Subject: Quick tool changer for our handling robots

Hello,

We build robot cells in which one robot uses several grippers. Changing them by hand stops the line, so we need a pneumatic quick tool changer: one half stays on the robot's wrist, the other on a gripper waiting in a stand. We expect to use 1,500 pairs a year.

The robot side is ISO 9409-1-80-6-M8 and the gripper side ISO 9409-1-100-6-M8. Eight air lines must cross the joint, each with a clear bore of at least 2.5 mm. All hoses, including those that work the changer, have G1/8 threads. Each half carries two of our signal modules. A module needs a flat with four M3 holes on a 19 × 60 mm rectangle and two Ø4 dowel holes 60 mm apart on its centreline. We also want to read locked and unlocked with 4 mm magnetic cylinder switches, which we fit ourselves.

Gripper and workpiece weigh up to 50 kg. With the robot's accelerations, the joint sees 157 N·m of bending and 216 N·m of twist. If the air fails, the tool must stay on. Our supply is dry, filtered air at 6 bar and can dip to 5 bar. Halls are at 5 to 50 °C. The robot may arrive up to 1 mm off in any direction.

Coupled, the pair should be no more than 160 mm across and 80 mm from robot face to gripper face, and weigh at most 3.5 kg. A busy cell makes 150,000 changes a year, and we want one service a year. Worn air-line seals must be replaceable with hand tools while the changer is on the robot.

The maker is a precision machining shop. It can spend about €5,000 on tooling in all. A pair should cost no more than €400 to make.

Regards,
Cell engineering

## Design

## What tries to part the halves

The weight pulls with 50 × 9.81 = 490 N. Eight live air lines, sealed on Ø15.4, push with 8 × 0.6 × 186 = 890 N, centred 40 mm off the axis. The halves bear on steel faces with a rim radius of 47.7 mm. To stay shut all round in the worst direction they need (157 + 78 + 23) N·m / 0.0477 m = 5,400 N of clamping.

## Pulling hard inside the robot's screw circle

| Question | Option | Sized at the limits | Result |
|---|---|---|---|
| Pull | Piston pulls hooks directly | 5,400 / 0.6 = 9,000 mm², a Ø107 bore | Runs across the robot's screws on Ø80 |
| | Cam spreads six claws | 9,000 claws a year to mill, harden and grind | Too dear for €400 |
| | Cam spreads six balls | Ø60 bore, bought balls | Chosen |
| Air loss | Lock spring | As strong as the piston: 1,700 N; release air at 5 bar gives 640 N | Cannot be released |
| | 5° taper held by friction | Takes up 0.17 mm over 2 mm of spare stroke; 12° takes up 0.43 mm | Depends on grease, little room for wear |
| | Waist behind a ridge on the cam | No extra piece | Chosen |

A Ø60 bore is about the largest that fits: its seal steps, Ø69, leave 1.3 mm to the M8 screw holes. At 6 bar the piston gives 0.6 × 2,827 = 1,700 N.

## From piston to clamp

The cam pushes the balls out behind a ring in the tool plate. Its 45° lead moves them quickly, then a 12° taper wedges them into seats sloped at 40°. Allowing 60 N of seal drag and a friction of 0.1 at every contact, the outward force is 1,640 / tan 17.7° = 5,140 N. The clamp is (5,140 − 164) / (tan 45.7° + 0.1) = 4,400 N.

That is short of 5,400 N. A flatter taper would pull harder, but the balls already press on the cam with an estimated 4.2 GPa, the static limit of ISO 76 for hardened ball contacts. As sized, one edge of the faces may lift slightly at full load. Flatter seats clamp harder for the same outward push. At 5 bar the ports push less and 5,100 N would do, which takes seats of 29° or flatter. There a 12 mm ball would bear 30.1 mm from the axis, on the rounded edge of the ring's Ø60 bore and not in its seat. Before release, larger balls, the cones that keep them in, the seats and the cam's track must therefore be worked out together, to keep the faces shut at 5 bar too. Flatter seats draw the tool in less, so the cam also needs a longer stroke, for which 10 mm of height is free; the clamp must then be measured, as its friction is assumed. The lock itself does not let go: even without friction, at 5 bar, driving the cam back takes 1,414 / (tan 12° × tan 40°) = 7,900 N, or 378 N·m about the rim, against 246 N·m applied.

## Staying on without air

With the air gone, load drives the cam back until the balls lie in its Ø41.5 waist. To pass the ridge they would have to move 0.16 mm outward, against the load. The clamp is lost and the faces part by about 0.3 mm, but the tool is held.

With no tool, the cam can push the balls to a radius of 27.59 mm. The cones that end their holes stop them at 27.86 mm.

## Finding the tool, then taking the twist

A Ø59.9 boss enters the mouth of the ring's Ø60 bore first, then two Ø6 pins find their sockets. Their Ø4 tips meet Ø7 chamfers, so they catch an error of 1.5 mm. One socket is round; the other is a slot 0.2 mm longer, so it sets only the angle. The pins stand 175° apart, so the tool fits one way round.

At 216 N·m each pin takes 216,000 / 82 = 2,630 N. Half the weight, pulling sideways, adds 250 N; the sum of 2,880 N is 102 MPa in shear. If the screws slip, the single Ø6 dowel between collar and body takes 216 / 0.040 = 5,400 N, or 191 MPa. The dowels drawn are ISO 2338, unhardened, and their softer grades can yield below that; before release they must become hardened ISO 8734 ones.

## Eight air lines round the lock

Lip seals sit in Ø17.2 pockets on a 57.5 mm radius, outside the Ø96 steel flange. That sets the body at Ø138. Slotted nozzles clamp the seals from the front, so a screwdriver changes them on the robot. In the tool body each port stands at least 12° from a gripper screw; in line, its drill point would break into the M8 hole.

## Height and weight

The master's height is collar 11 + stroke 12.5 + piston 9.5 + cover 6 = 39 mm. The tool plate needs 22.5 mm of room for boss and cam, a 2.5 mm web and the 6 mm gripper recess: 31 mm.

A solid steel disc of Ø138 × 31 weighs 3.6 kg, so two steel bodies, even half cut away, break the weight limit. The bodies are aluminium, with hardened steel only where balls and pins work. The aluminium faces stand 0.15 mm back, so that steel meets steel.

## Pieces and processes

€5,000 of tooling rules out die-cast bodies. It leaves room for one small rubber mould.

| Piece | Material | Process | What it asks of the shape |
|---|---|---|---|
| Master body, tool body | 6061-T6, black anodised | Turned from bar, drilled, indexed for flats and ports | Same outline, flats and port threads on both |
| Cover | 6061-T6, black anodised | Turned, drilled | Plain disc with pilot |
| Piston | 7075-T6, anodised | Turned | Rod, spigot, rim and grooves cut in one chucking |
| Ball collar, locking ring | 440C | Turned, drilled, hardened, ground | The ring's threads cut before hardening |
| Cam | 440C | Turned, hardened, ground in one holding | Track, skirt and bore true to each other |
| Alignment pins | 440C | Turned, hardened, ground | Round throughout |
| Nozzles | 303 stainless | Turned, threaded, slotted | Thread relief |
| Port seals | NBR | Moulded | Open to one side |

Bought: six 12 mm balls, NBR O-rings, A4-80 screws, Ø6 × 20 dowels and a bonded ring magnet for the switches.

## Order of assembly

1. Press two dowels into the master body, lay in the face seals, and fit the cover with three screws.
2. Fit seals and magnet to the piston, screw the cam to it, and push both in from the front.
3. Press the pins into the collar, add the rod seal, and load the greased balls from inside.
4. Slide the collar over the cam and fit its four screws.
5. Lay in the port seals and screw in the nozzles.
6. Press the third dowel into the tool body, then screw the ring on from behind.

The robot's own six M8 screws finally clamp collar, body and cover to the wrist.

## Check against the brief

| Target | Verdict |
|---|---|
| Robot and gripper faces, G1/8 hoses, module flats | Met: six M8 on Ø80 with a Ø50 pilot, six on Ø100 with a Ø63 recess; G1/8 ports; two flats a half, M3 on 19 × 60 mm, Ø4 holes 60 mm apart |
| 160 mm across, 80 mm high | Met: 138 and 70 mm |
| 3.5 kg | Met: 3.0 kg |
| 50 kg, 157 N·m bending | Missed: stays coupled by calculation, but with all ports live, one edge may lift above about 110 N·m at 6 bar and 85 N·m at 5 bar |
| 216 N·m twist | Pins met by calculation: 102 MPa in shear, where hardened 440C bears some 1,000 MPa; dowel open at 191 MPa until a hardened one replaces it; the aluminium round the dowel to be tested |
| Tool stays on without air | Held by the cam's shape under steady load; to be tested with the robot moving |
| 2.5 mm clear bore | Met: 3 mm |
| Works at 5 bar | 1,410 N to lock, 640 N to release; to be tested |
| 1 mm off | Sideways met, 1.5 mm; drawing the tool in across a gap to be tested |
| Reading both states | Seats and magnet provided; to be tested |
| 5 to 50 °C | Met: NBR serves from about −30 to 100 °C, and at 5 °C the aluminium closes on the steel flange by 0.02 mm of its 0.04 mm play |
| 150,000 changes between services | To be tested, once the balls and cam are resized |
| Seals changed on the robot | Met |
| 1,500 a year, €5,000 tooling | Machined parts and one mould; not costed, mould and fixtures to be quoted before release |
| €400 a pair | Not costed, machining, hardening and grinding still to be priced; bought balls, aluminium bodies and small steel parts serve it |

Weak spots: the clamp depends on grease and falls as friction rises, and the ball contact has no reserve. The switches show where the piston is, not whether a tool is present. The signal modules therefore confirm the tool: a bridge in the gripper's module closes a loop across the joint, and the robot first lifts slowly by 20 mm and goes on only if the loop is still closed. The air valve springs back to lock without current, and gets current to release only while the robot is at a stand whose switch feels the tool seated there. The manual sets both rules for the cell's controller. Bridge, valve and stand switch are not in the model, and the buyer has yet to say whether the modules have a loop free. The model still has the 12 mm balls, 40° seats and 12.5 mm stroke.

design.py (build123d, millimetres) builds the pieces and their assembly, and ends with product, the parts list, where each made piece names the folder of its shop programs. Its other words: bodies: what moves as one, the first standing still; joins: how the copies of a body hold; joints: a tree, each at 0 in the pose drawn; holds_by: the pair that keeps a setting, or hand, or load; stops: copies that meet at the end of a range; followers: pushed along until they touch; order: each copy with the way it comes from, and how far; show: about six seconds of the product at work; stands: false if it is held, hung or bolted down; mounted: what a wall, door or bench holds; comes_out: pulls right out; beside: lies by the product; pushed: stays until it is moved on; part_of: the larger machine; yearly: how many are made in a year; spec: the ratings, loads, sizes and flows of such a product; turn: leaves its place by turning.

FILE: design.py
"""Pneumatic ball-lock robot tool changer, 50 kg class: master and tool plate, uncoupled and unlocked.

Each half has its mating face at z = 0 and its body below. Angles are seen on the master's
mating face; the tool plate has their mirror image.
"""
from math import copysign, cos, hypot, pi, radians, sin, tan

from build123d import *


# Threads and their tap drills; G1/8 is ISO 228
M3, M4, M5, M6, M8, G18 = 3, 4, 5, 6, 8, 9.73
CORE = {M3: 2.5, M4: 3.3, M5: 4.2, M6: 5, M8: 6.8, G18: 8.8}
PITCH = {M3: 0.5, M4: 0.7, M5: 0.8, M6: 1, M8: 1.25, G18: 0.907}
CLEAR = {M4: 4.5, M5: 5.5, M6: 6.6, M8: 9}
POINT = 118

# Both bodies
BODY_D, BODY_T, EDGE, BREAK = 138, 31, 0.5, 0.3
FACE_Z = -0.15  # the aluminium stands back, so that the halves seat on their ground steel faces
FLAT_R, FLAT_ANGLES = 60, (150, 270)
MODULE_SPAN, MODULE_PITCH, MODULE_DOWEL_D, MODULE_SINK_D = 60, 9.5, 4, 4.6
MODULE_THREAD, MODULE_DRILL, MODULE_DOWEL_L = 7.5, 9, 5
FLANGE_D, FLANGE_T, SEAT_PLAY = 96, 11, 0.04
PORT_R = 57.5
PORT_ANGLES = [30 + side * step for step in (12, 30, 48, 74) for side in (1, -1)]
PORT_SEAT_D, PORT_SEAT_R = 18, 68
PORT_THREAD, PORT_DRILL = 8.5, 12  # G1/8 port
DUCT_D, DUCT_L = CORE[M6], 17

# Robot face, ISO 9409-1-80-6-M8
BOLT_R, BOLT_ANGLES = 40, range(0, 360, 60)
BOLT_D, BOLT_HEAD_D, BOLT_HEAD_L = 8.4, 13.5, 8.2
PILOT_D, PILOT_L, PILOT_PLAY, ISO_PIN_D, ISO_PIN_L = 50, 5.5, 0.02, 8, 10  # the robot's pin fits the cover, which is dowelled to the body
DOWEL_ANGLE, DOWEL_D, DOWEL_L, DOWEL_Z = 30, 6, 20, -1
DOWEL_SEAT_D, DOWEL_PLAY, DOWEL_VENT_D = 5.98, 0.02, CORE[M4]  # each dowel is pressed to the floor of its seat

# Cylinder
BORE_D, STROKE, PISTON_PLAY = 60, 12.5, 0.3  # the piston touches the bore with its seal only
PISTON_T, PISTON_LAND, HUB_T, STOP_D, STOP_T = 6.5, 1.5, 2.5, 24, 0.5
ROD_D, ROD_THREAD, ROD_DRILL, SPIGOT_L, SPIGOT_LAND, SPIGOT_PLAY = 16, 16, 19, 7, 2, 0.03
SPANNER_R, SPANNER_ANGLES, SPANNER_D, SPANNER_L = 22, (0, 180), 4, 2.5  # hold the piston against the cam's screw
CORD, PISTON_SEAL_D, ROD_SEAL_D, CAM_SEAL_D, GROOVE_W, GROOVE_L, ROD_GROOVE_Z = 2, 56, 44, 32, 2.5, 1.7, -7  # radial O-rings
FACE_CORD, FACE_SEAL_D, RELIEF_L = 1.5, 66, 1.1  # face O-rings
LEAD_L, LEAD_W = 1, 0.4  # lead-in for a seal
UNLOCK_ANGLE, LOCK_ANGLE = 194, 226
FEED_D, RISER_D, RISER_SLOPE, BORE_CHAMFER = 4, 2.5, 45, 2
COVER_D, COVER_T, COVER_PLAY, COVER_RING_D, COVER_RING_L = 100, 6, 0.05, 106, 2.5
COVER_DOWEL_ANGLE, COVER_DOWEL_H = 150, 5.5
COVER_SCREW_R, COVER_SCREW_ANGLES, COVER_SCREW_L, COVER_SINK_D = 42, (90, 210, 330), 14, 11.6
COVER_SCREW_HEAD_D, COVER_THREAD, COVER_DRILL = 11.2, 10, 12
PISTON_FRONT = -FLANGE_T - STROKE
RIM_FRONT = PISTON_FRONT - HUB_T
RIM_BACK = RIM_FRONT - PISTON_T
COVER_Z = RIM_BACK - STOP_T
ROBOT_Z = COVER_Z - COVER_T

# Lock and unlock sensing: a magnet on the piston, and seats for two optional 4 mm cylinder switches with M3 grub screws
MAGNET_D, MAGNET_BORE_D, MAGNET_T, GLUE_PLAY = 57, 49, 2, 0.1
SENSOR_ANGLE, SENSOR_D, SENSOR_END_R, SENSOR_CLAMP_R = 329, 4.1, 35.5, 60
SENSORS = [(0, 9.5), (7, 0)]  # each seat's offset from that angle, and the stroke at which the magnet faces it

# Ball lock
BOSS_D, BOSS_H, BOSS_BORE_D, BOSS_NOSE, BOSS_ROOT, BOSS_PLAY = 60, 21.5, 44.5, 1, 1.2, 0.1
BALL_D, BALL_Z, BALL_HOLE_D = 12, 13, 12.1
LIP_R, LIP_SLOPE, LIP_D = 28.4, 14, 11.3  # each hole ends in a cone that keeps its ball in; the cam cannot drive a ball so far
BALL_ANGLES = range(0, 360, 60)
CAM_Z, CAM_FACE_D, CAM_HEAD_D, CAM_HEAD_L = 9.5, 36.8, 11, 6
CAM_RIDGE_D, CAM_BLEND, CAM_REVERSE, CAM_WAIST_D, CAM_TAPER = 42.5, 3, 10, 41.5, 12
CAM_T, CAM_PLAY, CAM_WEB, CAM_BORE_D, CAM_ROOT, CAM_SCREW_L = 32.5, 0.04, 7, 36, 1.2, 20
SCREW_ANGLES = (78, 162, 258, 342)
SCREW_HEAD_D, SCREW_HEAD_L = 7.5, 4.2
SCREW_L, SCREW_THREAD, SCREW_DRILL = 16, 11, 13
PIN_R, PIN_ANGLES, PIN_D, PIN_H, PIN_TAPER_Z, PIN_TIP_D, PIN_BLEND = 41, (100, 275), 6, 20, 7, 4, 1.5
PIN_PRESS, PIN_PLAY, PIN_LAND, PIN_RELIEF = 0.02, 0.01, 3.5, 0.2
RIDGE_Z = (CAM_FACE_D - CAM_RIDGE_D) / 2
WAIST_Z = RIDGE_Z - (CAM_RIDGE_D - CAM_WAIST_D) / 2 / tan(radians(CAM_REVERSE))
ROD_END = CAM_Z - CAM_HEAD_L - CAM_WEB
BALL_IN_R = (BOSS_D - BALL_D) / 2 - 0.3  # sunk in the boss, clear of cam and ring
BALL_OUT_R = LIP_R + (BALL_HOLE_D * cos(radians(LIP_SLOPE)) - BALL_D) / 2 / sin(radians(LIP_SLOPE))
LOCKED = 10.5  # stroke at which the balls meet their seats; play and load add 0.5, the rest takes up tolerance and wear
BALL_LOCKED_R = CAM_WAIST_D / 2 + BALL_D / 2 / cos(radians(CAM_TAPER)) + (CAM_Z + LOCKED + WAIST_Z - BALL_Z) * tan(radians(CAM_TAPER))

# Port nozzles
NOZZLE_D, NOZZLE_BORE_D, POCKET_D = 13.8, 3, 17.2
POCKET_L, NOZZLE_T, NOZZLE_FOOT_D, NOZZLE_FOOT_L = 2.6, 2.4, 8, 1.15
CONE_D, CONE_H, SLOT_W, SLOT_L = 10, 2, 1.2, 1.3
NOZZLE_L, NOZZLE_THREAD, NECK_D, NECK_L = 8, 12.1, 4.7, 1.6
SEAL_D, SEAL_WALL, SEAL_LIP_W, SEAL_SQUEEZE = 16.6, 1.2, 0.5, 0.5
SEAL_BORE_D, SEAL_FOOT_T, SEAL_LIP_H = 11, 1.5, 1.2
SLOT_ANGLES = (0, 60, 65, 45, 160, 30, 90, 80)
PORT_SINK_D = 11

# Tool plate
RING_MOUTH, RING_SCREW_R, RING_SCREW_ANGLES, RING_DOWEL_ANGLE = 2.2, 42, range(45, 405, 60), 135
RING_SCREW_L, RING_HEAD_D, RING_HEAD_L = 20, 10, 9
SEAT_D, SEAT_SLOPE, SEAT_BLEND = 15.875, 40, 1.5  # ball seats in the ring's back edge
ROOM_D, ROOM_L, THROAT_D = 70, 22.5, 58
SOCKET_D, SOCKET_L = 6.6, 21  # room for the pins' tips
SOCKET_SLOT = 0.2  # the second socket is this much longer toward the first, so that it sets the angle only
# Gripper face, ISO 9409-1-100-6-M8
GRIP_R, GRIP_ANGLES, GRIP_RECESS_D, GRIP_RECESS_L, GRIP_THREAD, GRIP_DRILL = 50, range(30, 390, 60), 63, 6, 16, 18
GRIP_RIM_D, GRIP_RIM_L = 125, 2

OPEN, STANDOFF, PIVOT_X = 122, 30, 61


def polar(radius, angles, z=0):
    return [(radius * cos(radians(a)), radius * sin(radians(a)), z) for a in angles]


def mirrored(angles):
    return [180 - a for a in angles]


def radial(radius, angle, z=-BODY_T / 2):
    """The plane that looks outward at this angle."""
    return Location(Plane(polar(radius, [angle], z)[0], x_dir=(0, 0, 1), z_dir=polar(1, [angle])[0]))


def behind(radius, angles, z):
    """Places on a face that looks to the rear."""
    return [Location(p, (180, 0, 0)) for p in polar(radius, angles, z)]


def turned(profile, blends=()):
    """A solid of revolution from (diameter, z) corners; blends lists corners with their radii."""
    with BuildPart() as part:
        with BuildSketch(Plane.XZ) as section:
            Polygon(*[(d / 2, z) for d, z in profile], align=None)
            for (d, z), radius in blends:
                fillet(section.vertices().sort_by_distance((d / 2, z, 0))[0], radius)
        revolve(axis=Axis.Z)
    return part.part


def sleeve(outer_d, inner_d, bottom, top):
    return turned([(inner_d, bottom), (outer_d, bottom), (outer_d, top), (inner_d, top)])


def drilled(d, depth):
    """A blind hole with the drill's point."""
    return turned([(0, 0), (d, 0), (d, -depth), (0, -depth - d / 2 / tan(radians(POINT / 2)))])


def tapped(d, thread, depth):
    return drilled(CORE[d], depth) + turned([(0, 0), (d, 0), (d, -thread), (0, -thread)])


RECESS = [(FLANGE_D + 2 * BREAK, FACE_Z), (FLANGE_D, FACE_Z - BREAK), (FLANGE_D, -FLANGE_T)]


def body_blank(flat_angles, port_angles):
    """What both bodies share: the disc, its module flats, the flange's recess and the G1/8 ports."""
    with BuildPart() as body:
        with BuildSketch(Plane.XY.offset(-BODY_T)):
            Circle(BODY_D / 2)
            for angle in flat_angles:
                with PolarLocations(FLAT_R, 1, angle):
                    Rectangle(BODY_D, BODY_D, align=(Align.MIN, Align.CENTER), mode=Mode.SUBTRACT)
        extrude(amount=BODY_T + FACE_Z)
        chamfer(body.faces().filter_by(Plane.XY).edges(), EDGE)
        add(turned([(0, FACE_Z), *RECESS, (0, -FLANGE_T)]), mode=Mode.SUBTRACT)
        with Locations(*[radial(FLAT_R, a) for a in flat_angles]):
            with GridLocations(2 * MODULE_PITCH, MODULE_SPAN, 2, 2):
                add(tapped(M3, MODULE_THREAD, MODULE_DRILL), mode=Mode.SUBTRACT)
            with GridLocations(0, MODULE_SPAN, 1, 2):
                add(drilled(MODULE_DOWEL_D, MODULE_DOWEL_L), mode=Mode.SUBTRACT)
            with GridLocations(MODULE_PITCH, MODULE_SPAN, 3, 2):
                add(turned([(0, 0), (MODULE_SINK_D, 0), (0, -MODULE_SINK_D / 2)]), mode=Mode.SUBTRACT)
        with Locations(*[radial(PORT_SEAT_R, a) for a in port_angles]):
            Cylinder(PORT_SEAT_D / 2, BODY_T, align=(Align.CENTER, Align.CENTER, Align.MIN), mode=Mode.SUBTRACT)
            add(tapped(G18, PORT_THREAD, PORT_DRILL), mode=Mode.SUBTRACT)
    return body.part


RELIEF_D, RING_Z = FACE_SEAL_D + 2 * FACE_CORD, COVER_Z - COVER_RING_L
FRONT_STEP, REAR_STEP, LEAD_D = -FLANGE_T - RELIEF_L, COVER_Z + RELIEF_L, BORE_D + 2 * LEAD_W
BORE_FRONT, BORE_BACK = FRONT_STEP - BORE_CHAMFER - LEAD_L, REAR_STEP + BORE_CHAMFER
CYLINDER_FRONT = [(RELIEF_D, -FLANGE_T), (RELIEF_D, FRONT_STEP), (LEAD_D + 2 * BORE_CHAMFER, FRONT_STEP), (LEAD_D, BORE_FRONT + LEAD_L), (BORE_D, BORE_FRONT)]
CYLINDER_REAR = [(COVER_D, RING_Z), (COVER_D, COVER_Z), (RELIEF_D, COVER_Z), (RELIEF_D, REAR_STEP), (BORE_D + 2 * BORE_CHAMFER, REAR_STEP), (BORE_D, BORE_BACK)]
COVER_RING = [(COVER_RING_D - 2 * EDGE, RING_Z), (COVER_RING_D, RING_Z + EDGE), (COVER_RING_D, -BODY_T)]
# Unlock air reaches the front chamber, lock air the rear one, by a riser that slants from the bore's chamfer to its port's feed: angle, radius, z
RISERS = [(UNLOCK_ANGLE, (LEAD_D + BORE_CHAMFER) / 2, FRONT_STEP - BORE_CHAMFER / 2), (LOCK_ANGLE, (BORE_D + BORE_CHAMFER) / 2, REAR_STEP + BORE_CHAMFER / 2)]


def riser(angle, radius, z):
    """The mouth and length of a riser that starts there, and the depth of the feed that meets it."""
    rise = z + BODY_T / 2
    run = abs(rise) / tan(radians(RISER_SLOPE))
    mouth = Rot(0, 0, angle) * Pos(radius, 0, z) * Rot(0, copysign(RISER_SLOPE, rise) - 90, 0)
    return mouth, hypot(rise, run) + RISER_D / 4, PORT_SEAT_R - radius - run - RISER_D / 4


def sensor_seat(offset, stroke):
    """The mouth of a switch's seat in the rim, and the mouth and depth of its grub screw's hole in the rear face."""
    z = RIM_FRONT + MAGNET_T / 2 + stroke
    clamp = radial(SENSOR_CLAMP_R, SENSOR_ANGLE, -BODY_T) * Pos(0, offset) * Rot(0, -90, 0)
    return radial(BODY_D / 2, SENSOR_ANGLE, z) * Pos(0, offset), clamp, BODY_T + z


def make_master_body():
    with BuildPart() as body:
        add(body_blank(FLAT_ANGLES, [*PORT_ANGLES, UNLOCK_ANGLE, LOCK_ANGLE]))
        add(turned([(0, RING_Z), *COVER_RING, (0, -BODY_T)]))
        add(turned([(0, -FLANGE_T), *CYLINDER_FRONT, *reversed(CYLINDER_REAR), (0, RING_Z)]), mode=Mode.SUBTRACT)
        with Locations(*polar(PORT_R, PORT_ANGLES)):
            Hole(POCKET_D / 2, POCKET_L)
            add(tapped(M6, NOZZLE_THREAD, DUCT_L), mode=Mode.SUBTRACT)
        with Locations(*polar(BOLT_R, BOLT_ANGLES)):
            Hole(BOLT_D / 2)
        with Locations(*polar(BOLT_R, [DOWEL_ANGLE], DOWEL_Z), *behind(BOLT_R, [COVER_DOWEL_ANGLE], COVER_Z - COVER_DOWEL_H)):
            CounterBoreHole(DOWEL_VENT_D / 2, DOWEL_SEAT_D / 2, DOWEL_L)
        with Locations(*behind(BOLT_R, [DOWEL_ANGLE], ROBOT_Z)):
            add(drilled(BOLT_D, ISO_PIN_L), mode=Mode.SUBTRACT)
        with Locations(*polar(BOLT_R, SCREW_ANGLES, -FLANGE_T)):
            add(tapped(M4, SCREW_THREAD, SCREW_DRILL), mode=Mode.SUBTRACT)
        with Locations(*behind(COVER_SCREW_R, COVER_SCREW_ANGLES, COVER_Z)):
            add(tapped(M5, COVER_THREAD, COVER_DRILL), mode=Mode.SUBTRACT)
        for angle, radius, z in RISERS:
            mouth, length, feed_l = riser(angle, radius, z)
            with Locations(radial(PORT_SEAT_R, angle)):
                add(drilled(FEED_D, feed_l), mode=Mode.SUBTRACT)
            with Locations(mouth * Pos(0, 0, EDGE)):
                add(drilled(RISER_D, length + EDGE), mode=Mode.SUBTRACT)
        for mouth, clamp, depth in [sensor_seat(*sensor) for sensor in SENSORS]:
            with Locations(mouth):
                add(drilled(SENSOR_D, BODY_D / 2 - SENSOR_END_R), mode=Mode.SUBTRACT)
            with Locations(clamp):
                add(tapped(M3, depth - 1, depth), mode=Mode.SUBTRACT)
    return body.part


FLANGE, BOSS, CAM_D = FLANGE_D - SEAT_PLAY, BOSS_D - BOSS_PLAY, BOSS_BORE_D - CAM_PLAY
ROD_GROOVE_D = CAM_D + 2 * GROOVE_L
FLANGE_RIM = [(FLANGE - 2 * EDGE, -FLANGE_T), (FLANGE, EDGE - FLANGE_T), (FLANGE, -BREAK), (FLANGE - 2 * BREAK, 0)]
BOSS_BLENDS = [((BOSS, 0), BOSS_ROOT)]
BALL_HOLE = [(BALL_HOLE_D, (BOSS_BORE_D - BALL_D / 2) / 2), (BALL_HOLE_D, LIP_R), (LIP_D, LIP_R + (BALL_HOLE_D - LIP_D) / 2 / tan(radians(LIP_SLOPE)))]


def make_ball_collar():
    """Its ground bore guides the cam and holds the rod seal."""
    with BuildPart() as collar:
        add(turned([*FLANGE_RIM, (BOSS, 0), (BOSS, BOSS_H - BOSS_NOSE), (BOSS - 2 * BOSS_NOSE, BOSS_H), (BOSS_BORE_D + 2 * BREAK, BOSS_H),
                    (BOSS_BORE_D, BOSS_H - BREAK), (BOSS_BORE_D, BREAK - FLANGE_T), (BOSS_BORE_D + 2 * BREAK, -FLANGE_T)], BOSS_BLENDS))
        with Locations((0, 0, ROD_GROOVE_Z)):
            Cylinder(ROD_GROOVE_D / 2, GROOVE_W, mode=Mode.SUBTRACT)
        with Locations(*[radial(0, a, BALL_Z) for a in BALL_ANGLES]):
            add(turned([(0, BALL_HOLE[0][1]), *BALL_HOLE, (0, BALL_HOLE[-1][1])]), mode=Mode.SUBTRACT)
        with Locations(*polar(BOLT_R, BOLT_ANGLES)):
            CounterBoreHole(CLEAR[M8] / 2, BOLT_HEAD_D / 2, BOLT_HEAD_L)
        with Locations(*polar(BOLT_R, SCREW_ANGLES)):
            CounterBoreHole(CLEAR[M4] / 2, SCREW_HEAD_D / 2, SCREW_HEAD_L)
        with Locations(*polar(BOLT_R, [DOWEL_ANGLE])):
            Hole((DOWEL_D + DOWEL_PLAY) / 2)
        with Locations(*polar(PIN_R, PIN_ANGLES)):
            Hole(PIN_D / 2)
    return collar.part


CAM_TRACK = [(CAM_FACE_D, 0), (CAM_RIDGE_D, RIDGE_Z), (CAM_WAIST_D, WAIST_Z),
             (CAM_D, WAIST_Z - (CAM_D - CAM_WAIST_D) / 2 / tan(radians(CAM_TAPER))), (CAM_D, -CAM_T)]
CAM_HOLLOW = [(CAM_BORE_D + 2 * LEAD_W, -CAM_T), (CAM_BORE_D, LEAD_L - CAM_T), (CAM_BORE_D, ROD_END - CAM_Z)]
CAM_BLENDS = [(CAM_TRACK[1], CAM_BLEND), (CAM_HOLLOW[-1], CAM_ROOT)]


def make_cam():
    """45 degree lead, rounded ridge, reverse taper, locking taper, and a skirt that runs in the collar.

    With no air, load on the balls keeps them in the waist behind the ridge, and the tool stays on.
    """
    with BuildPart() as cam:
        add(turned([(0, 0), *CAM_TRACK, *CAM_HOLLOW, (0, ROD_END - CAM_Z)], CAM_BLENDS))
        CounterBoreHole(CLEAR[M6] / 2, CAM_HEAD_D / 2, CAM_HEAD_L)
    return cam.part


PISTON_D, HUB_D, SPIGOT_D, SPIGOT_Z = BORE_D - PISTON_PLAY, MAGNET_BORE_D - GLUE_PLAY, CAM_BORE_D - SPIGOT_PLAY, PISTON_FRONT + SPIGOT_L
PISTON_GROOVE_Z, CAM_GROOVE_Z = RIM_FRONT - PISTON_LAND - GROOVE_W / 2, SPIGOT_Z - SPIGOT_LAND - GROOVE_W / 2
PISTON_GROOVES = [(BORE_D, PISTON_GROOVE_Z), (CAM_BORE_D, CAM_GROOVE_Z)]
PISTON_OUTSIDE = [(ROD_D - 2 * BREAK, ROD_END), (ROD_D, ROD_END - BREAK), (ROD_D, SPIGOT_Z), (SPIGOT_D - 2 * EDGE, SPIGOT_Z), (SPIGOT_D, SPIGOT_Z - EDGE),
                  (SPIGOT_D, PISTON_FRONT), (HUB_D, PISTON_FRONT), (HUB_D, RIM_FRONT), (PISTON_D, RIM_FRONT)]
PISTON_BACK = [(STOP_D, COVER_Z), (STOP_D, RIM_BACK), (PISTON_D - 2 * EDGE, RIM_BACK), (PISTON_D, RIM_BACK + EDGE)]


def make_piston():
    """The cam seats on its rod and centres on its spigot. It stops on its raised hubs, so that air always reaches both faces."""
    with BuildPart() as piston:
        add(turned([(0, ROD_END), *PISTON_OUTSIDE, *reversed(PISTON_BACK), (0, COVER_Z)]))
        for bore, z in PISTON_GROOVES:
            add(sleeve(bore, bore - 2 * GROOVE_L, z - GROOVE_W / 2, z + GROOVE_W / 2), mode=Mode.SUBTRACT)
        with Locations((0, 0, ROD_END)):
            add(tapped(M6, ROD_THREAD, ROD_DRILL), mode=Mode.SUBTRACT)
        with Locations(*behind(SPANNER_R, SPANNER_ANGLES, RIM_BACK)):
            add(drilled(SPANNER_D, SPANNER_L), mode=Mode.SUBTRACT)
    return piston.part


def make_piston_magnet():
    return sleeve(MAGNET_D, MAGNET_BORE_D, 0, MAGNET_T)


COVER_RIM, PILOT, PILOT_END = COVER_D - COVER_PLAY, PILOT_D - PILOT_PLAY, ROBOT_Z - PILOT_L
COVER_OUTSIDE = [(PILOT - 2 * EDGE, PILOT_END), (PILOT, PILOT_END + EDGE), (PILOT, ROBOT_Z), (COVER_RIM, ROBOT_Z),
                 (COVER_RIM, COVER_Z - EDGE), (COVER_RIM - 2 * EDGE, COVER_Z)]


def make_cover():
    with BuildPart() as cover:
        add(turned([(0, PILOT_END), *COVER_OUTSIDE, (0, COVER_Z)]))
        with Locations(*polar(BOLT_R, BOLT_ANGLES, ROBOT_Z)):
            Hole(BOLT_D / 2)
        with Locations(*polar(BOLT_R, [DOWEL_ANGLE], ROBOT_Z)):
            Hole(ISO_PIN_D / 2)
        with Locations(*polar(BOLT_R, [COVER_DOWEL_ANGLE], ROBOT_Z)):
            Hole((DOWEL_D + DOWEL_PLAY) / 2)
        with Locations(*behind(COVER_SCREW_R, COVER_SCREW_ANGLES, ROBOT_Z)):
            CounterSinkHole(CLEAR[M5] / 2, COVER_SINK_D / 2, counter_sink_angle=90)
    return cover.part


PIN_NOSE = [(0, PIN_H), (PIN_TIP_D, PIN_H), (PIN_D - PIN_RELIEF, PIN_TAPER_Z), (PIN_D - PIN_PLAY, PIN_LAND), (PIN_D - PIN_PLAY, 0)]
PIN_SHANK = [(PIN_D + PIN_PRESS, -BREAK), (PIN_D + PIN_PRESS, LEAD_L - FLANGE_T), (PIN_D - LEAD_W, -FLANGE_T)]
PIN_BLENDS = [(PIN_NOSE[1], PIN_BLEND)]


def make_alignment_pin():
    """It is pressed in from the front, flush with the collar's back; only the short land above the face locates the tool."""
    return turned([*PIN_NOSE, *PIN_SHANK, (0, -FLANGE_T)], PIN_BLENDS)


NOZZLE_TOP = NOZZLE_T + CONE_H
NOZZLE_CONE = [(CONE_D - 2 * CONE_H, NOZZLE_TOP), (CONE_D, NOZZLE_T), (NOZZLE_D, NOZZLE_T)]
NOZZLE_SHANK = [(NECK_D, -NOZZLE_L), (M6, (M6 - NECK_D) / 2 - NOZZLE_L), (M6, 0), (NOZZLE_FOOT_D, 0), (NOZZLE_FOOT_D, NOZZLE_FOOT_L), (NOZZLE_D, NOZZLE_FOOT_L)]


def make_nozzle():
    """It seats on the pocket's floor at z = 0, and its head clamps the port seal."""
    with BuildPart() as nozzle:
        add(turned([(0, -NOZZLE_L), *NOZZLE_SHANK, *reversed(NOZZLE_CONE), (0, NOZZLE_TOP)]))
        add(sleeve(M6, NECK_D, -NECK_L, 0), mode=Mode.SUBTRACT)
        Hole(NOZZLE_BORE_D / 2)
        with Locations((0, 0, NOZZLE_TOP)):
            Box(NOZZLE_D, SLOT_W, 2 * SLOT_L, mode=Mode.SUBTRACT)
    return nozzle.part


def make_port_seal():
    """Its lip stands proud of the master's face, and seals round the tool plate's countersink."""
    top, middle, inside = POCKET_L - FACE_Z + SEAL_SQUEEZE, SEAL_D - SEAL_WALL, SEAL_D - 2 * SEAL_WALL
    return turned([(SEAL_BORE_D, 0), (SEAL_D, 0), (SEAL_D, top - SEAL_LIP_H), (middle + SEAL_LIP_W, top), (middle - SEAL_LIP_W, top),
                   (inside, top - SEAL_LIP_H), (inside, SEAL_FOOT_T), (SEAL_BORE_D, SEAL_FOOT_T)])


TOOL_BORE = [(ROOM_D, -FLANGE_T), (ROOM_D, -ROOM_L), (THROAT_D, -ROOM_L), (THROAT_D, GRIP_RECESS_L - BODY_T),
             (GRIP_RECESS_D, GRIP_RECESS_L - BODY_T), (GRIP_RECESS_D, -BODY_T)]
STEP_Z = GRIP_RIM_L - BODY_T
GRIP_STEP = [(GRIP_RIM_D, -BODY_T), (GRIP_RIM_D, STEP_Z), (BODY_D - 2 * EDGE, STEP_Z), (BODY_D + 2 * EDGE, STEP_Z + 2 * EDGE)]


def make_tool_body():
    with BuildPart() as body:
        add(body_blank(mirrored(FLAT_ANGLES), mirrored(PORT_ANGLES)))
        add(turned([*GRIP_STEP, (GRIP_STEP[-1][0], -BODY_T)]), mode=Mode.SUBTRACT)
        add(turned([(0, -FLANGE_T), *TOOL_BORE, (0, -BODY_T)]), mode=Mode.SUBTRACT)
        with Locations(*polar(PORT_R, mirrored(PORT_ANGLES))):
            add(drilled(DUCT_D, DUCT_L), mode=Mode.SUBTRACT)
            CounterSinkHole(DUCT_D / 2, PORT_SINK_D / 2, PORT_SINK_D, counter_sink_angle=90)
        with Locations(*polar(PIN_R, mirrored(PIN_ANGLES))):
            add(drilled(SOCKET_D, SOCKET_L), mode=Mode.SUBTRACT)
        with Locations(*polar(RING_SCREW_R, [RING_DOWEL_ANGLE], DOWEL_Z)):
            CounterBoreHole(DOWEL_VENT_D / 2, DOWEL_SEAT_D / 2, DOWEL_L)
        with Locations(*behind(RING_SCREW_R, RING_SCREW_ANGLES, -BODY_T)):
            CounterBoreHole(CLEAR[M5] / 2, RING_HEAD_D / 2, RING_HEAD_L)
        with Locations(*behind(GRIP_R, GRIP_ANGLES, -BODY_T)):
            add(tapped(M8, GRIP_THREAD, GRIP_DRILL), mode=Mode.SUBTRACT)
        with Locations(*behind(GRIP_R, [0], -BODY_T)):
            add(drilled(ISO_PIN_D, ISO_PIN_L), mode=Mode.SUBTRACT)
    return body.part


# Each ball seat is a round groove that slopes outward; a locked ball lies on its floor, which blends into the ring's bore
SEAT_RISE, SEAT_RUN = sin(radians(SEAT_SLOPE)), cos(radians(SEAT_SLOPE))
SEAT_R, SEAT_Z = BALL_LOCKED_R - (SEAT_D - BALL_D) / 2 * SEAT_RISE, -BALL_Z - (SEAT_D - BALL_D) / 2 * SEAT_RUN
SEAT_EDGE = (BOSS / 2 - BALL_LOCKED_R - BALL_D / 2 * SEAT_RISE) / SEAT_RUN
SEAT = [(SEAT_D + 2 * SEAT_BLEND * SEAT_RUN, SEAT_EDGE - SEAT_BLEND * SEAT_RISE), (SEAT_D, SEAT_EDGE), (SEAT_D, BALL_D / 2)]
SEAT_BLENDS = [(SEAT[1], SEAT_BLEND)]
SOCKETS, SLOT_ANGLE = polar(PIN_R, mirrored(PIN_ANGLES)), sum(mirrored(PIN_ANGLES)) / 2 + 90


def make_locking_ring():
    with BuildPart() as ring:
        add(turned([*FLANGE_RIM, (BOSS_D + 2 * RING_MOUTH, 0), (BOSS_D, -RING_MOUTH), (BOSS_D, -FLANGE_T)]))
        with PolarLocations(SEAT_R, len(BALL_ANGLES)), Locations(Location((0, 0, SEAT_Z), (0, 90 + SEAT_SLOPE, 0))):
            add(turned([(0, SEAT[0][1]), *SEAT, (0, SEAT[-1][1])], SEAT_BLENDS), mode=Mode.SUBTRACT)
        with BuildSketch():
            with Locations(SOCKETS[1]):
                SlotCenterToCenter(SOCKET_SLOT, PIN_D, rotation=SLOT_ANGLE)
            with Locations(SOCKETS[0]):
                Circle(PIN_D / 2)
        extrude(amount=-FLANGE_T, mode=Mode.SUBTRACT)
        with Locations(*SOCKETS):
            CounterSinkHole(PIN_D / 2 - EDGE, PIN_D / 2 + EDGE, counter_sink_angle=90)
        with Locations(*polar(RING_SCREW_R, RING_SCREW_ANGLES)):
            Hole(M5 / 2)
        with Locations(*polar(RING_SCREW_R, [RING_DOWEL_ANGLE])):
            Hole((DOWEL_D + DOWEL_PLAY) / 2)
    return ring.part


def make_cap_screw(d, length, head_d, key):
    """ISO 4762."""
    with BuildPart() as screw:
        add(turned([(0, d), (0.9 * head_d, d), (head_d, 0.9 * d), (head_d, 0), (d, 0), (d, 0.6 - length), (d - 1.2, -length), (0, -length)]))
        with BuildSketch(Plane.XY.offset(d)):
            RegularPolygon(key / 2, 6, major_radius=False)
        extrude(amount=-0.55 * d, mode=Mode.SUBTRACT)
    return screw.part


def make_cover_screw():
    """ISO 10642 M5."""
    with BuildPart() as screw:
        add(turned([(0, 0), (COVER_SCREW_HEAD_D, 0), (M5, (M5 - COVER_SCREW_HEAD_D) / 2),
                    (M5, 0.5 - COVER_SCREW_L), (M5 - 1, -COVER_SCREW_L), (0, -COVER_SCREW_L)]))
        with BuildSketch():
            RegularPolygon(1.5, 6, major_radius=False)
        extrude(amount=-2.2, mode=Mode.SUBTRACT)
    return screw.part


def make_dowel():
    """ISO 2338."""
    return turned([(0, 0), (DOWEL_D - 1.2, 0), (DOWEL_D, 0.6), (DOWEL_D, DOWEL_L - 0.6), (DOWEL_D - 1.2, DOWEL_L), (0, DOWEL_L)])


def make_o_ring(bore, cord):
    return Torus((bore + cord) / 2, cord / 2)


MASTER = Location((0, 0, FLAT_R), (90, 0, 0))
TOOL = MASTER * Pos(PIVOT_X, 0, STANDOFF / 2) * Rot(0, OPEN, 0) * Pos(-PIVOT_X, 0, STANDOFF / 2) * Rot(0, 180, 0)

if __name__ == "__main__":
    nozzle, pin, dowel, ball, cover_screw = make_nozzle(), make_alignment_pin(), make_dowel(), Sphere(BALL_D / 2), make_cover_screw()
    collar_screw, ring_screw = make_cap_screw(M4, SCREW_L, 7, 3), make_cap_screw(M5, RING_SCREW_L, 8.5, 4)
    port_seal, face_seal = make_port_seal(), make_o_ring(FACE_SEAL_D, FACE_CORD)
    assembly = Compound(children=[
        MASTER * make_master_body(),  # Master body-1
        MASTER * make_ball_collar(),  # Ball collar-1
        MASTER * make_piston(),  # Piston-1
        MASTER * Pos(0, 0, CAM_Z) * make_cam(),  # Cam-1
        MASTER * make_cover(),  # Cover-1
        MASTER * Pos(0, 0, RIM_FRONT) * make_piston_magnet(),  # Piston magnet-1
        *[MASTER * Pos(p) * pin for p in polar(PIN_R, PIN_ANGLES)],  # Alignment pin
        *[MASTER * Pos(p) * ball for p in polar(BALL_IN_R, BALL_ANGLES, BALL_Z)],  # Ball
        *[MASTER * Location(p, (0, 0, a)) * nozzle for p, a in zip(polar(PORT_R, PORT_ANGLES, -POCKET_L), SLOT_ANGLES)],  # Nozzle
        *[MASTER * Pos(p) * port_seal for p in polar(PORT_R, PORT_ANGLES, -POCKET_L)],  # Port seal
        *[MASTER * Pos(0, 0, z) * face_seal for z in (-FLANGE_T - RELIEF_L / 2, COVER_Z + RELIEF_L / 2)],  # Face seal
        MASTER * Pos(0, 0, PISTON_GROOVE_Z) * make_o_ring(PISTON_SEAL_D, CORD),  # Piston seal-1
        MASTER * Pos(0, 0, ROD_GROOVE_Z) * make_o_ring(ROD_SEAL_D, CORD),  # Rod seal-1
        MASTER * Pos(0, 0, CAM_GROOVE_Z) * make_o_ring(CAM_SEAL_D, CORD),  # Cam seal-1
        MASTER * Pos(0, 0, CAM_Z - CAM_HEAD_L) * make_cap_screw(M6, CAM_SCREW_L, 10, 5),  # Cam screw-1
        *[MASTER * Pos(p) * collar_screw for p in polar(BOLT_R, SCREW_ANGLES, -SCREW_HEAD_L)],  # Collar screw
        *[MASTER * place * cover_screw for place in behind(COVER_SCREW_R, COVER_SCREW_ANGLES, ROBOT_Z + (COVER_SINK_D - COVER_SCREW_HEAD_D) / 2)],  # Cover screw
        MASTER * behind(BOLT_R, [DOWEL_ANGLE], DOWEL_Z)[0] * dowel,  # Dowel-1
        TOOL * make_tool_body(),  # Tool body-1
        TOOL * make_locking_ring(),  # Locking ring-1
        *[TOOL * place * ring_screw for place in behind(RING_SCREW_R, RING_SCREW_ANGLES, RING_HEAD_L - BODY_T)],  # Ring screw
        TOOL * behind(RING_SCREW_R, [RING_DOWEL_ANGLE], DOWEL_Z)[0] * dowel,  # Dowel-2
        MASTER * Pos(polar(BOLT_R, [COVER_DOWEL_ANGLE], COVER_Z - COVER_DOWEL_H)[0]) * dowel,  # Dowel-3
    ])


def copies(name, count):
    return [f"{name}-{n + 1}" for n in range(count)]


def at(half, point):
    return list((half * Pos(point)).position)


def way(half, direction):
    return list(Vector(at(half, direction)) - half.position)


def mouth(half, angle, depth=0):
    """A point on a G1/8 port's axis, and the way that it opens."""
    return at(half, radial(PORT_SEAT_R - depth, angle).position), way(half, polar(1, [angle])[0])


BAR, CLAMP_N, PAYLOAD_N, BEND_NM, TWIST_NM = 6, 4500, 490, 157, 216
PISTON_N = BAR / 10 * pi * BORE_D**2 / 4
PORTS_N = len(PORT_ANGLES) * BAR / 10 * pi * (SEAL_D - SEAL_WALL)**2 / 4
FRONT, REAR = way(MASTER, (0, 0, 1)), way(MASTER, (0, 0, -1))
OUTWARD = [way(MASTER, p) for p in polar(1, BALL_ANGLES)]
TOOL_PLATE = ["Tool body-1", "Locking ring-1", "Dowel-2", *copies("Ring screw", 6)]
ALUMINIUM, STEEL = "aluminium 6061-T6", "stainless steel 440C"

product = {
    "name": "Pneumatic ball-lock robot tool changer",
    "yearly": 1500,
    "part_of": "industrial robot",
    "stands": False,
    "mounted": ["Master body-1"],  # the user's six M8 screws hold collar, body and cover to the robot's wrist
    "beside": TOOL_PLATE,
    "pieces": {
        "Master body": {"folder": "master_body", "material": ALUMINIUM, "finish": "black anodised"},
        "Tool body": {"folder": "tool_body", "material": ALUMINIUM, "finish": "black anodised"},
        "Cover": {"folder": "cover", "material": ALUMINIUM, "finish": "black anodised"},
        "Piston": {"folder": "piston", "material": "aluminium 7075-T6", "finish": "grey anodised"},
        "Ball collar": {"folder": "ball_collar", "material": STEEL, "finish": "stainless steel"},
        "Locking ring": {"folder": "locking_ring", "material": STEEL, "finish": "stainless steel"},
        "Cam": {"folder": "cam", "material": STEEL, "finish": "stainless steel"},
        "Alignment pin": {"folder": "alignment_pin", "material": STEEL, "finish": "stainless steel"},
        "Nozzle": {"folder": "nozzle", "material": "stainless steel 303", "finish": "stainless steel",
                   "threads": [{"male": True, "d": M6, "pitch": PITCH[M6], "from": [0, 0, -NECK_L], "to": [0, 0, -NOZZLE_L]}]},
        "Port seal": {"folder": "port_seal", "material": "rubber NBR", "finish": "black rubber"},
        "Piston magnet": {"bought": f"ring magnet {MAGNET_D} x {MAGNET_BORE_D} x {MAGNET_T}, bonded NdFeB", "finish": "black plastic", "grams": 8},
        # Balls, cam, seats and pins are greased with NLGI 2 MoS2 grease, bore and seals with pneumatic grease; the ratings hold greased
        "Ball": {"bought": f"BALL {BALL_D}"},
        "Face seal": {"bought": f"ORING {FACE_SEAL_D}x{FACE_CORD}", "material": "rubber NBR"},
        "Piston seal": {"bought": f"ORING {PISTON_SEAL_D}x{CORD}", "material": "rubber NBR"},
        "Rod seal": {"bought": f"ORING {ROD_SEAL_D}x{CORD}", "material": "rubber NBR"},
        "Cam seal": {"bought": f"ORING {CAM_SEAL_D}x{CORD}", "material": "rubber NBR"},
        # All screws are A4-80 (ring screws 5.9 N m); they and the nozzles (2 N m) are set with threadlocker, which is not listed as a join
        "Cam screw": {"bought": f"ISO4762 M6x{CAM_SCREW_L}", "finish": "stainless steel"},
        "Collar screw": {"bought": f"ISO4762 M4x{SCREW_L}", "finish": "stainless steel"},
        "Ring screw": {"bought": f"ISO4762 M5x{RING_SCREW_L}", "finish": "stainless steel"},
        "Cover screw": {"bought": f"ISO10642 M5x{COVER_SCREW_L}", "finish": "stainless steel"},
        "Dowel": {"bought": f"ISO2338 {DOWEL_D}x{DOWEL_L}"},
    },
    "bodies": {
        "master": ["Master body-1"],
        "piston": ["Piston-1", "Piston seal-1", "Piston magnet-1", "Cam seal-1", "Cam-1", "Cam screw-1"],
        "tool": TOOL_PLATE,
        **{ball: [ball] for ball in copies("Ball", 6)},
    },
    "joins": [*[[pin, "Ball collar-1", "press"] for pin in copies("Alignment pin", 2)],
              ["Dowel-1", "Master body-1", "press"], ["Dowel-2", "Tool body-1", "press"], ["Dowel-3", "Master body-1", "press"],
              ["Piston magnet-1", "Piston-1", "glue"]],
    "joints": [
        # Air drives the piston both ways; with no air and no tool its seals keep it where it was left
        {"name": "lock", "type": "slide", "on": "master", "moves": "piston", "at": at(MASTER, (0, 0, PISTON_GROOVE_Z)), "axis": FRONT,
         "range": [0, STROKE], "holds_by": ["Piston seal-1", "Master body-1"]},
        *[{"name": ball, "type": "slide", "on": "master", "moves": ball, "at": at(MASTER, p), "axis": out, "range": [0, BALL_OUT_R - BALL_IN_R],
           "holds_by": "load"}
          for ball, p, out in zip(copies("Ball", 6), polar(BALL_IN_R, BALL_ANGLES, BALL_Z), OUTWARD)],
        {"name": "dock", "type": "turn-slide", "on": "master", "moves": "tool", "at": at(MASTER, (PIVOT_X, 0, STANDOFF / 2)),
         "axis": REAR, "about": [0, 0, -1], "range": {"turn": [0, OPEN], "slide": [0, STANDOFF]}, "comes_out": True},
    ],
    "stops": [{"joint": "lock", "at": 0, "between": ["Piston-1", "Cover-1"]},
              {"joint": "lock", "at": STROKE, "between": ["Piston-1", "Ball collar-1"]},
              *[{"joint": ball, "at": BALL_OUT_R - BALL_IN_R, "between": [ball, "Ball collar-1"]} for ball in copies("Ball", 6)]],
    # The cam pushes the balls out; the ring's seats and mouth push them back in
    "followers": [{"joint": ball, "between": [ball, "Cam-1", "Locking ring-1"], "pushed": True} for ball in copies("Ball", 6)],
    "order": [
        {"put": ["Master body-1"]},
        {"put": ["Dowel-3", "Face seal-2"], "from": REAR, "travel": 30},
        {"put": ["Dowel-1", "Face seal-1"], "from": FRONT, "travel": 30},
        {"put": ["Cover-1"], "from": REAR, "travel": 20},
        {"put": copies("Cover screw", 3), "from": REAR, "travel": 25},
        {"group": "piston", "steps": [
            {"put": ["Piston-1"]},
            {"put": ["Piston seal-1"], "from": REAR, "travel": 10},
            {"put": ["Piston magnet-1", "Cam seal-1"], "from": FRONT, "travel": 30},
            {"put": ["Cam-1"], "from": FRONT, "travel": 25},
            {"put": ["Cam screw-1"], "from": FRONT, "travel": 30}]},
        {"put": ["@piston"], "from": FRONT, "travel": 40},
        {"group": "collar", "steps": [
            {"put": ["Ball collar-1"]},
            {"put": copies("Alignment pin", 2), "from": FRONT, "travel": 35},
            {"put": ["Rod seal-1"], "from": REAR, "travel": 10},
            *[{"put": [ball], "path": [[-12 * v for v in out], [20 * v for v in FRONT]]} for ball, out in zip(copies("Ball", 6), OUTWARD)]]},
        {"put": ["@collar"], "from": FRONT, "travel": 25},
        {"put": copies("Collar screw", 4), "from": FRONT, "travel": 45},
        {"put": copies("Port seal", 8), "from": FRONT, "travel": 25},
        {"put": copies("Nozzle", 8), "from": FRONT, "travel": 35},
        {"group": "tool", "steps": [
            {"put": ["Tool body-1"]},
            {"put": ["Dowel-2"], "from": way(TOOL, (0, 0, 1)), "travel": 25},
            {"put": ["Locking ring-1"], "from": way(TOOL, (0, 0, 1)), "travel": 15},
            {"put": copies("Ring screw", 6), "from": way(TOOL, (0, 0, -1)), "travel": 35}]},
        {"put": ["@tool"], "from": [1, 0, 0], "travel": 30},
    ],
    "show": [{"move": {"dock.turn": OPEN}, "seconds": 1}, {"move": {"dock.slide": STANDOFF}, "seconds": 0.8},
             {"move": {"lock": STROKE / 2}, "seconds": 1.2, "steady": True}, {"move": {"lock": LOCKED}, "seconds": 0.6},
             {"move": {"lock": 0}, "seconds": 0.6},
             {"move": {"dock.slide": STANDOFF - BALL_D / 4}, "seconds": 1.2, "steady": True}, {"move": {"dock.slide": 0}, "seconds": 1.2}],
    "spec": {
        "grams": 3000,
        "mates": [["Cover-1", "robot tool 80", at(MASTER, (0, 0, ROBOT_Z)), REAR],
                  ["Tool body-1", "robot flange 100", at(TOOL, (0, 0, -BODY_T)), way(TOOL, (0, 0, -1))],
                  *[["Master body-1", "G1/8 port", *mouth(MASTER, a)] for a in (UNLOCK_ANGLE, LOCK_ANGLE, *PORT_ANGLES[:4])],
                  *[["Tool body-1", "G1/8 port", *mouth(TOOL, a)] for a in mirrored(PORT_ANGLES[:4])]],
        "work": [{"drive": "lock", "by": "fluid", "rated": round(PISTON_N), "out": "Ball-1", "travel": BALL_LOCKED_R - BALL_IN_R,
                  "newtons": round(CLAMP_N * tan(radians(SEAT_SLOPE)) / len(BALL_ANGLES))}],
        "loads": [{"in": "Master body-1", "bar": 6.9},
                  {"on": "Ball collar-1", "newtons": CLAMP_N, "way": FRONT, "at": at(MASTER, (BALL_LOCKED_R, 0, BALL_Z + BALL_D / 2))},
                  {"on": "Locking ring-1", "newtons": CLAMP_N, "way": way(TOOL, (0, 0, 1)), "at": at(TOOL, (BOSS_D / 2 + 1, 0, 3 - FLANGE_T))},
                  {"on": "Ball collar-1", "newtons": PAYLOAD_N, "way": [0, 0, -1], "at": at(MASTER, (0, 0, BEND_NM * 1000 / PAYLOAD_N))},
                  {"on": "Master body-1", "newtons": round(PORTS_N), "way": REAR, "at": at(MASTER, polar(PORT_R, [sum(PORT_ANGLES) / len(PORT_ANGLES)], FACE_Z)[0])},
                  {"on": "Alignment pin-1", "newtons": round(TWIST_NM * 1000 / (2 * PIN_R)), "way": [1, 0, 0],
                   "at": at(MASTER, polar(PIN_R, PIN_ANGLES, EDGE)[0])}],
        "flows": [{"of": "air", "bar": BAR, "in": mouth(MASTER, LOCK_ANGLE, 2)[0], "out": at(MASTER, (BORE_D / 2 + 1, 0, COVER_Z + RELIEF_L / 2)), "bore": 2},
                  {"of": "air", "bar": BAR, "in": mouth(MASTER, UNLOCK_ANGLE, 2)[0], "out": at(MASTER, ((CAM_D + BORE_D) / 4, 0, -FLANGE_T - STROKE / 2)), "bore": 2},
                  {"of": "air", "bar": BAR, "in": mouth(MASTER, PORT_ANGLES[0], 2)[0], "out": at(MASTER, polar(PORT_R, PORT_ANGLES)[0]), "bore": NOZZLE_BORE_D},
                  *[{"of": "air", "bar": BAR, "in": mouth(TOOL, a, 2)[0], "out": at(TOOL, polar(PORT_R, [a], -DUCT_D)[0]), "bore": NOZZLE_BORE_D}
                    for a in mirrored(PORT_ANGLES)]],
    },
}
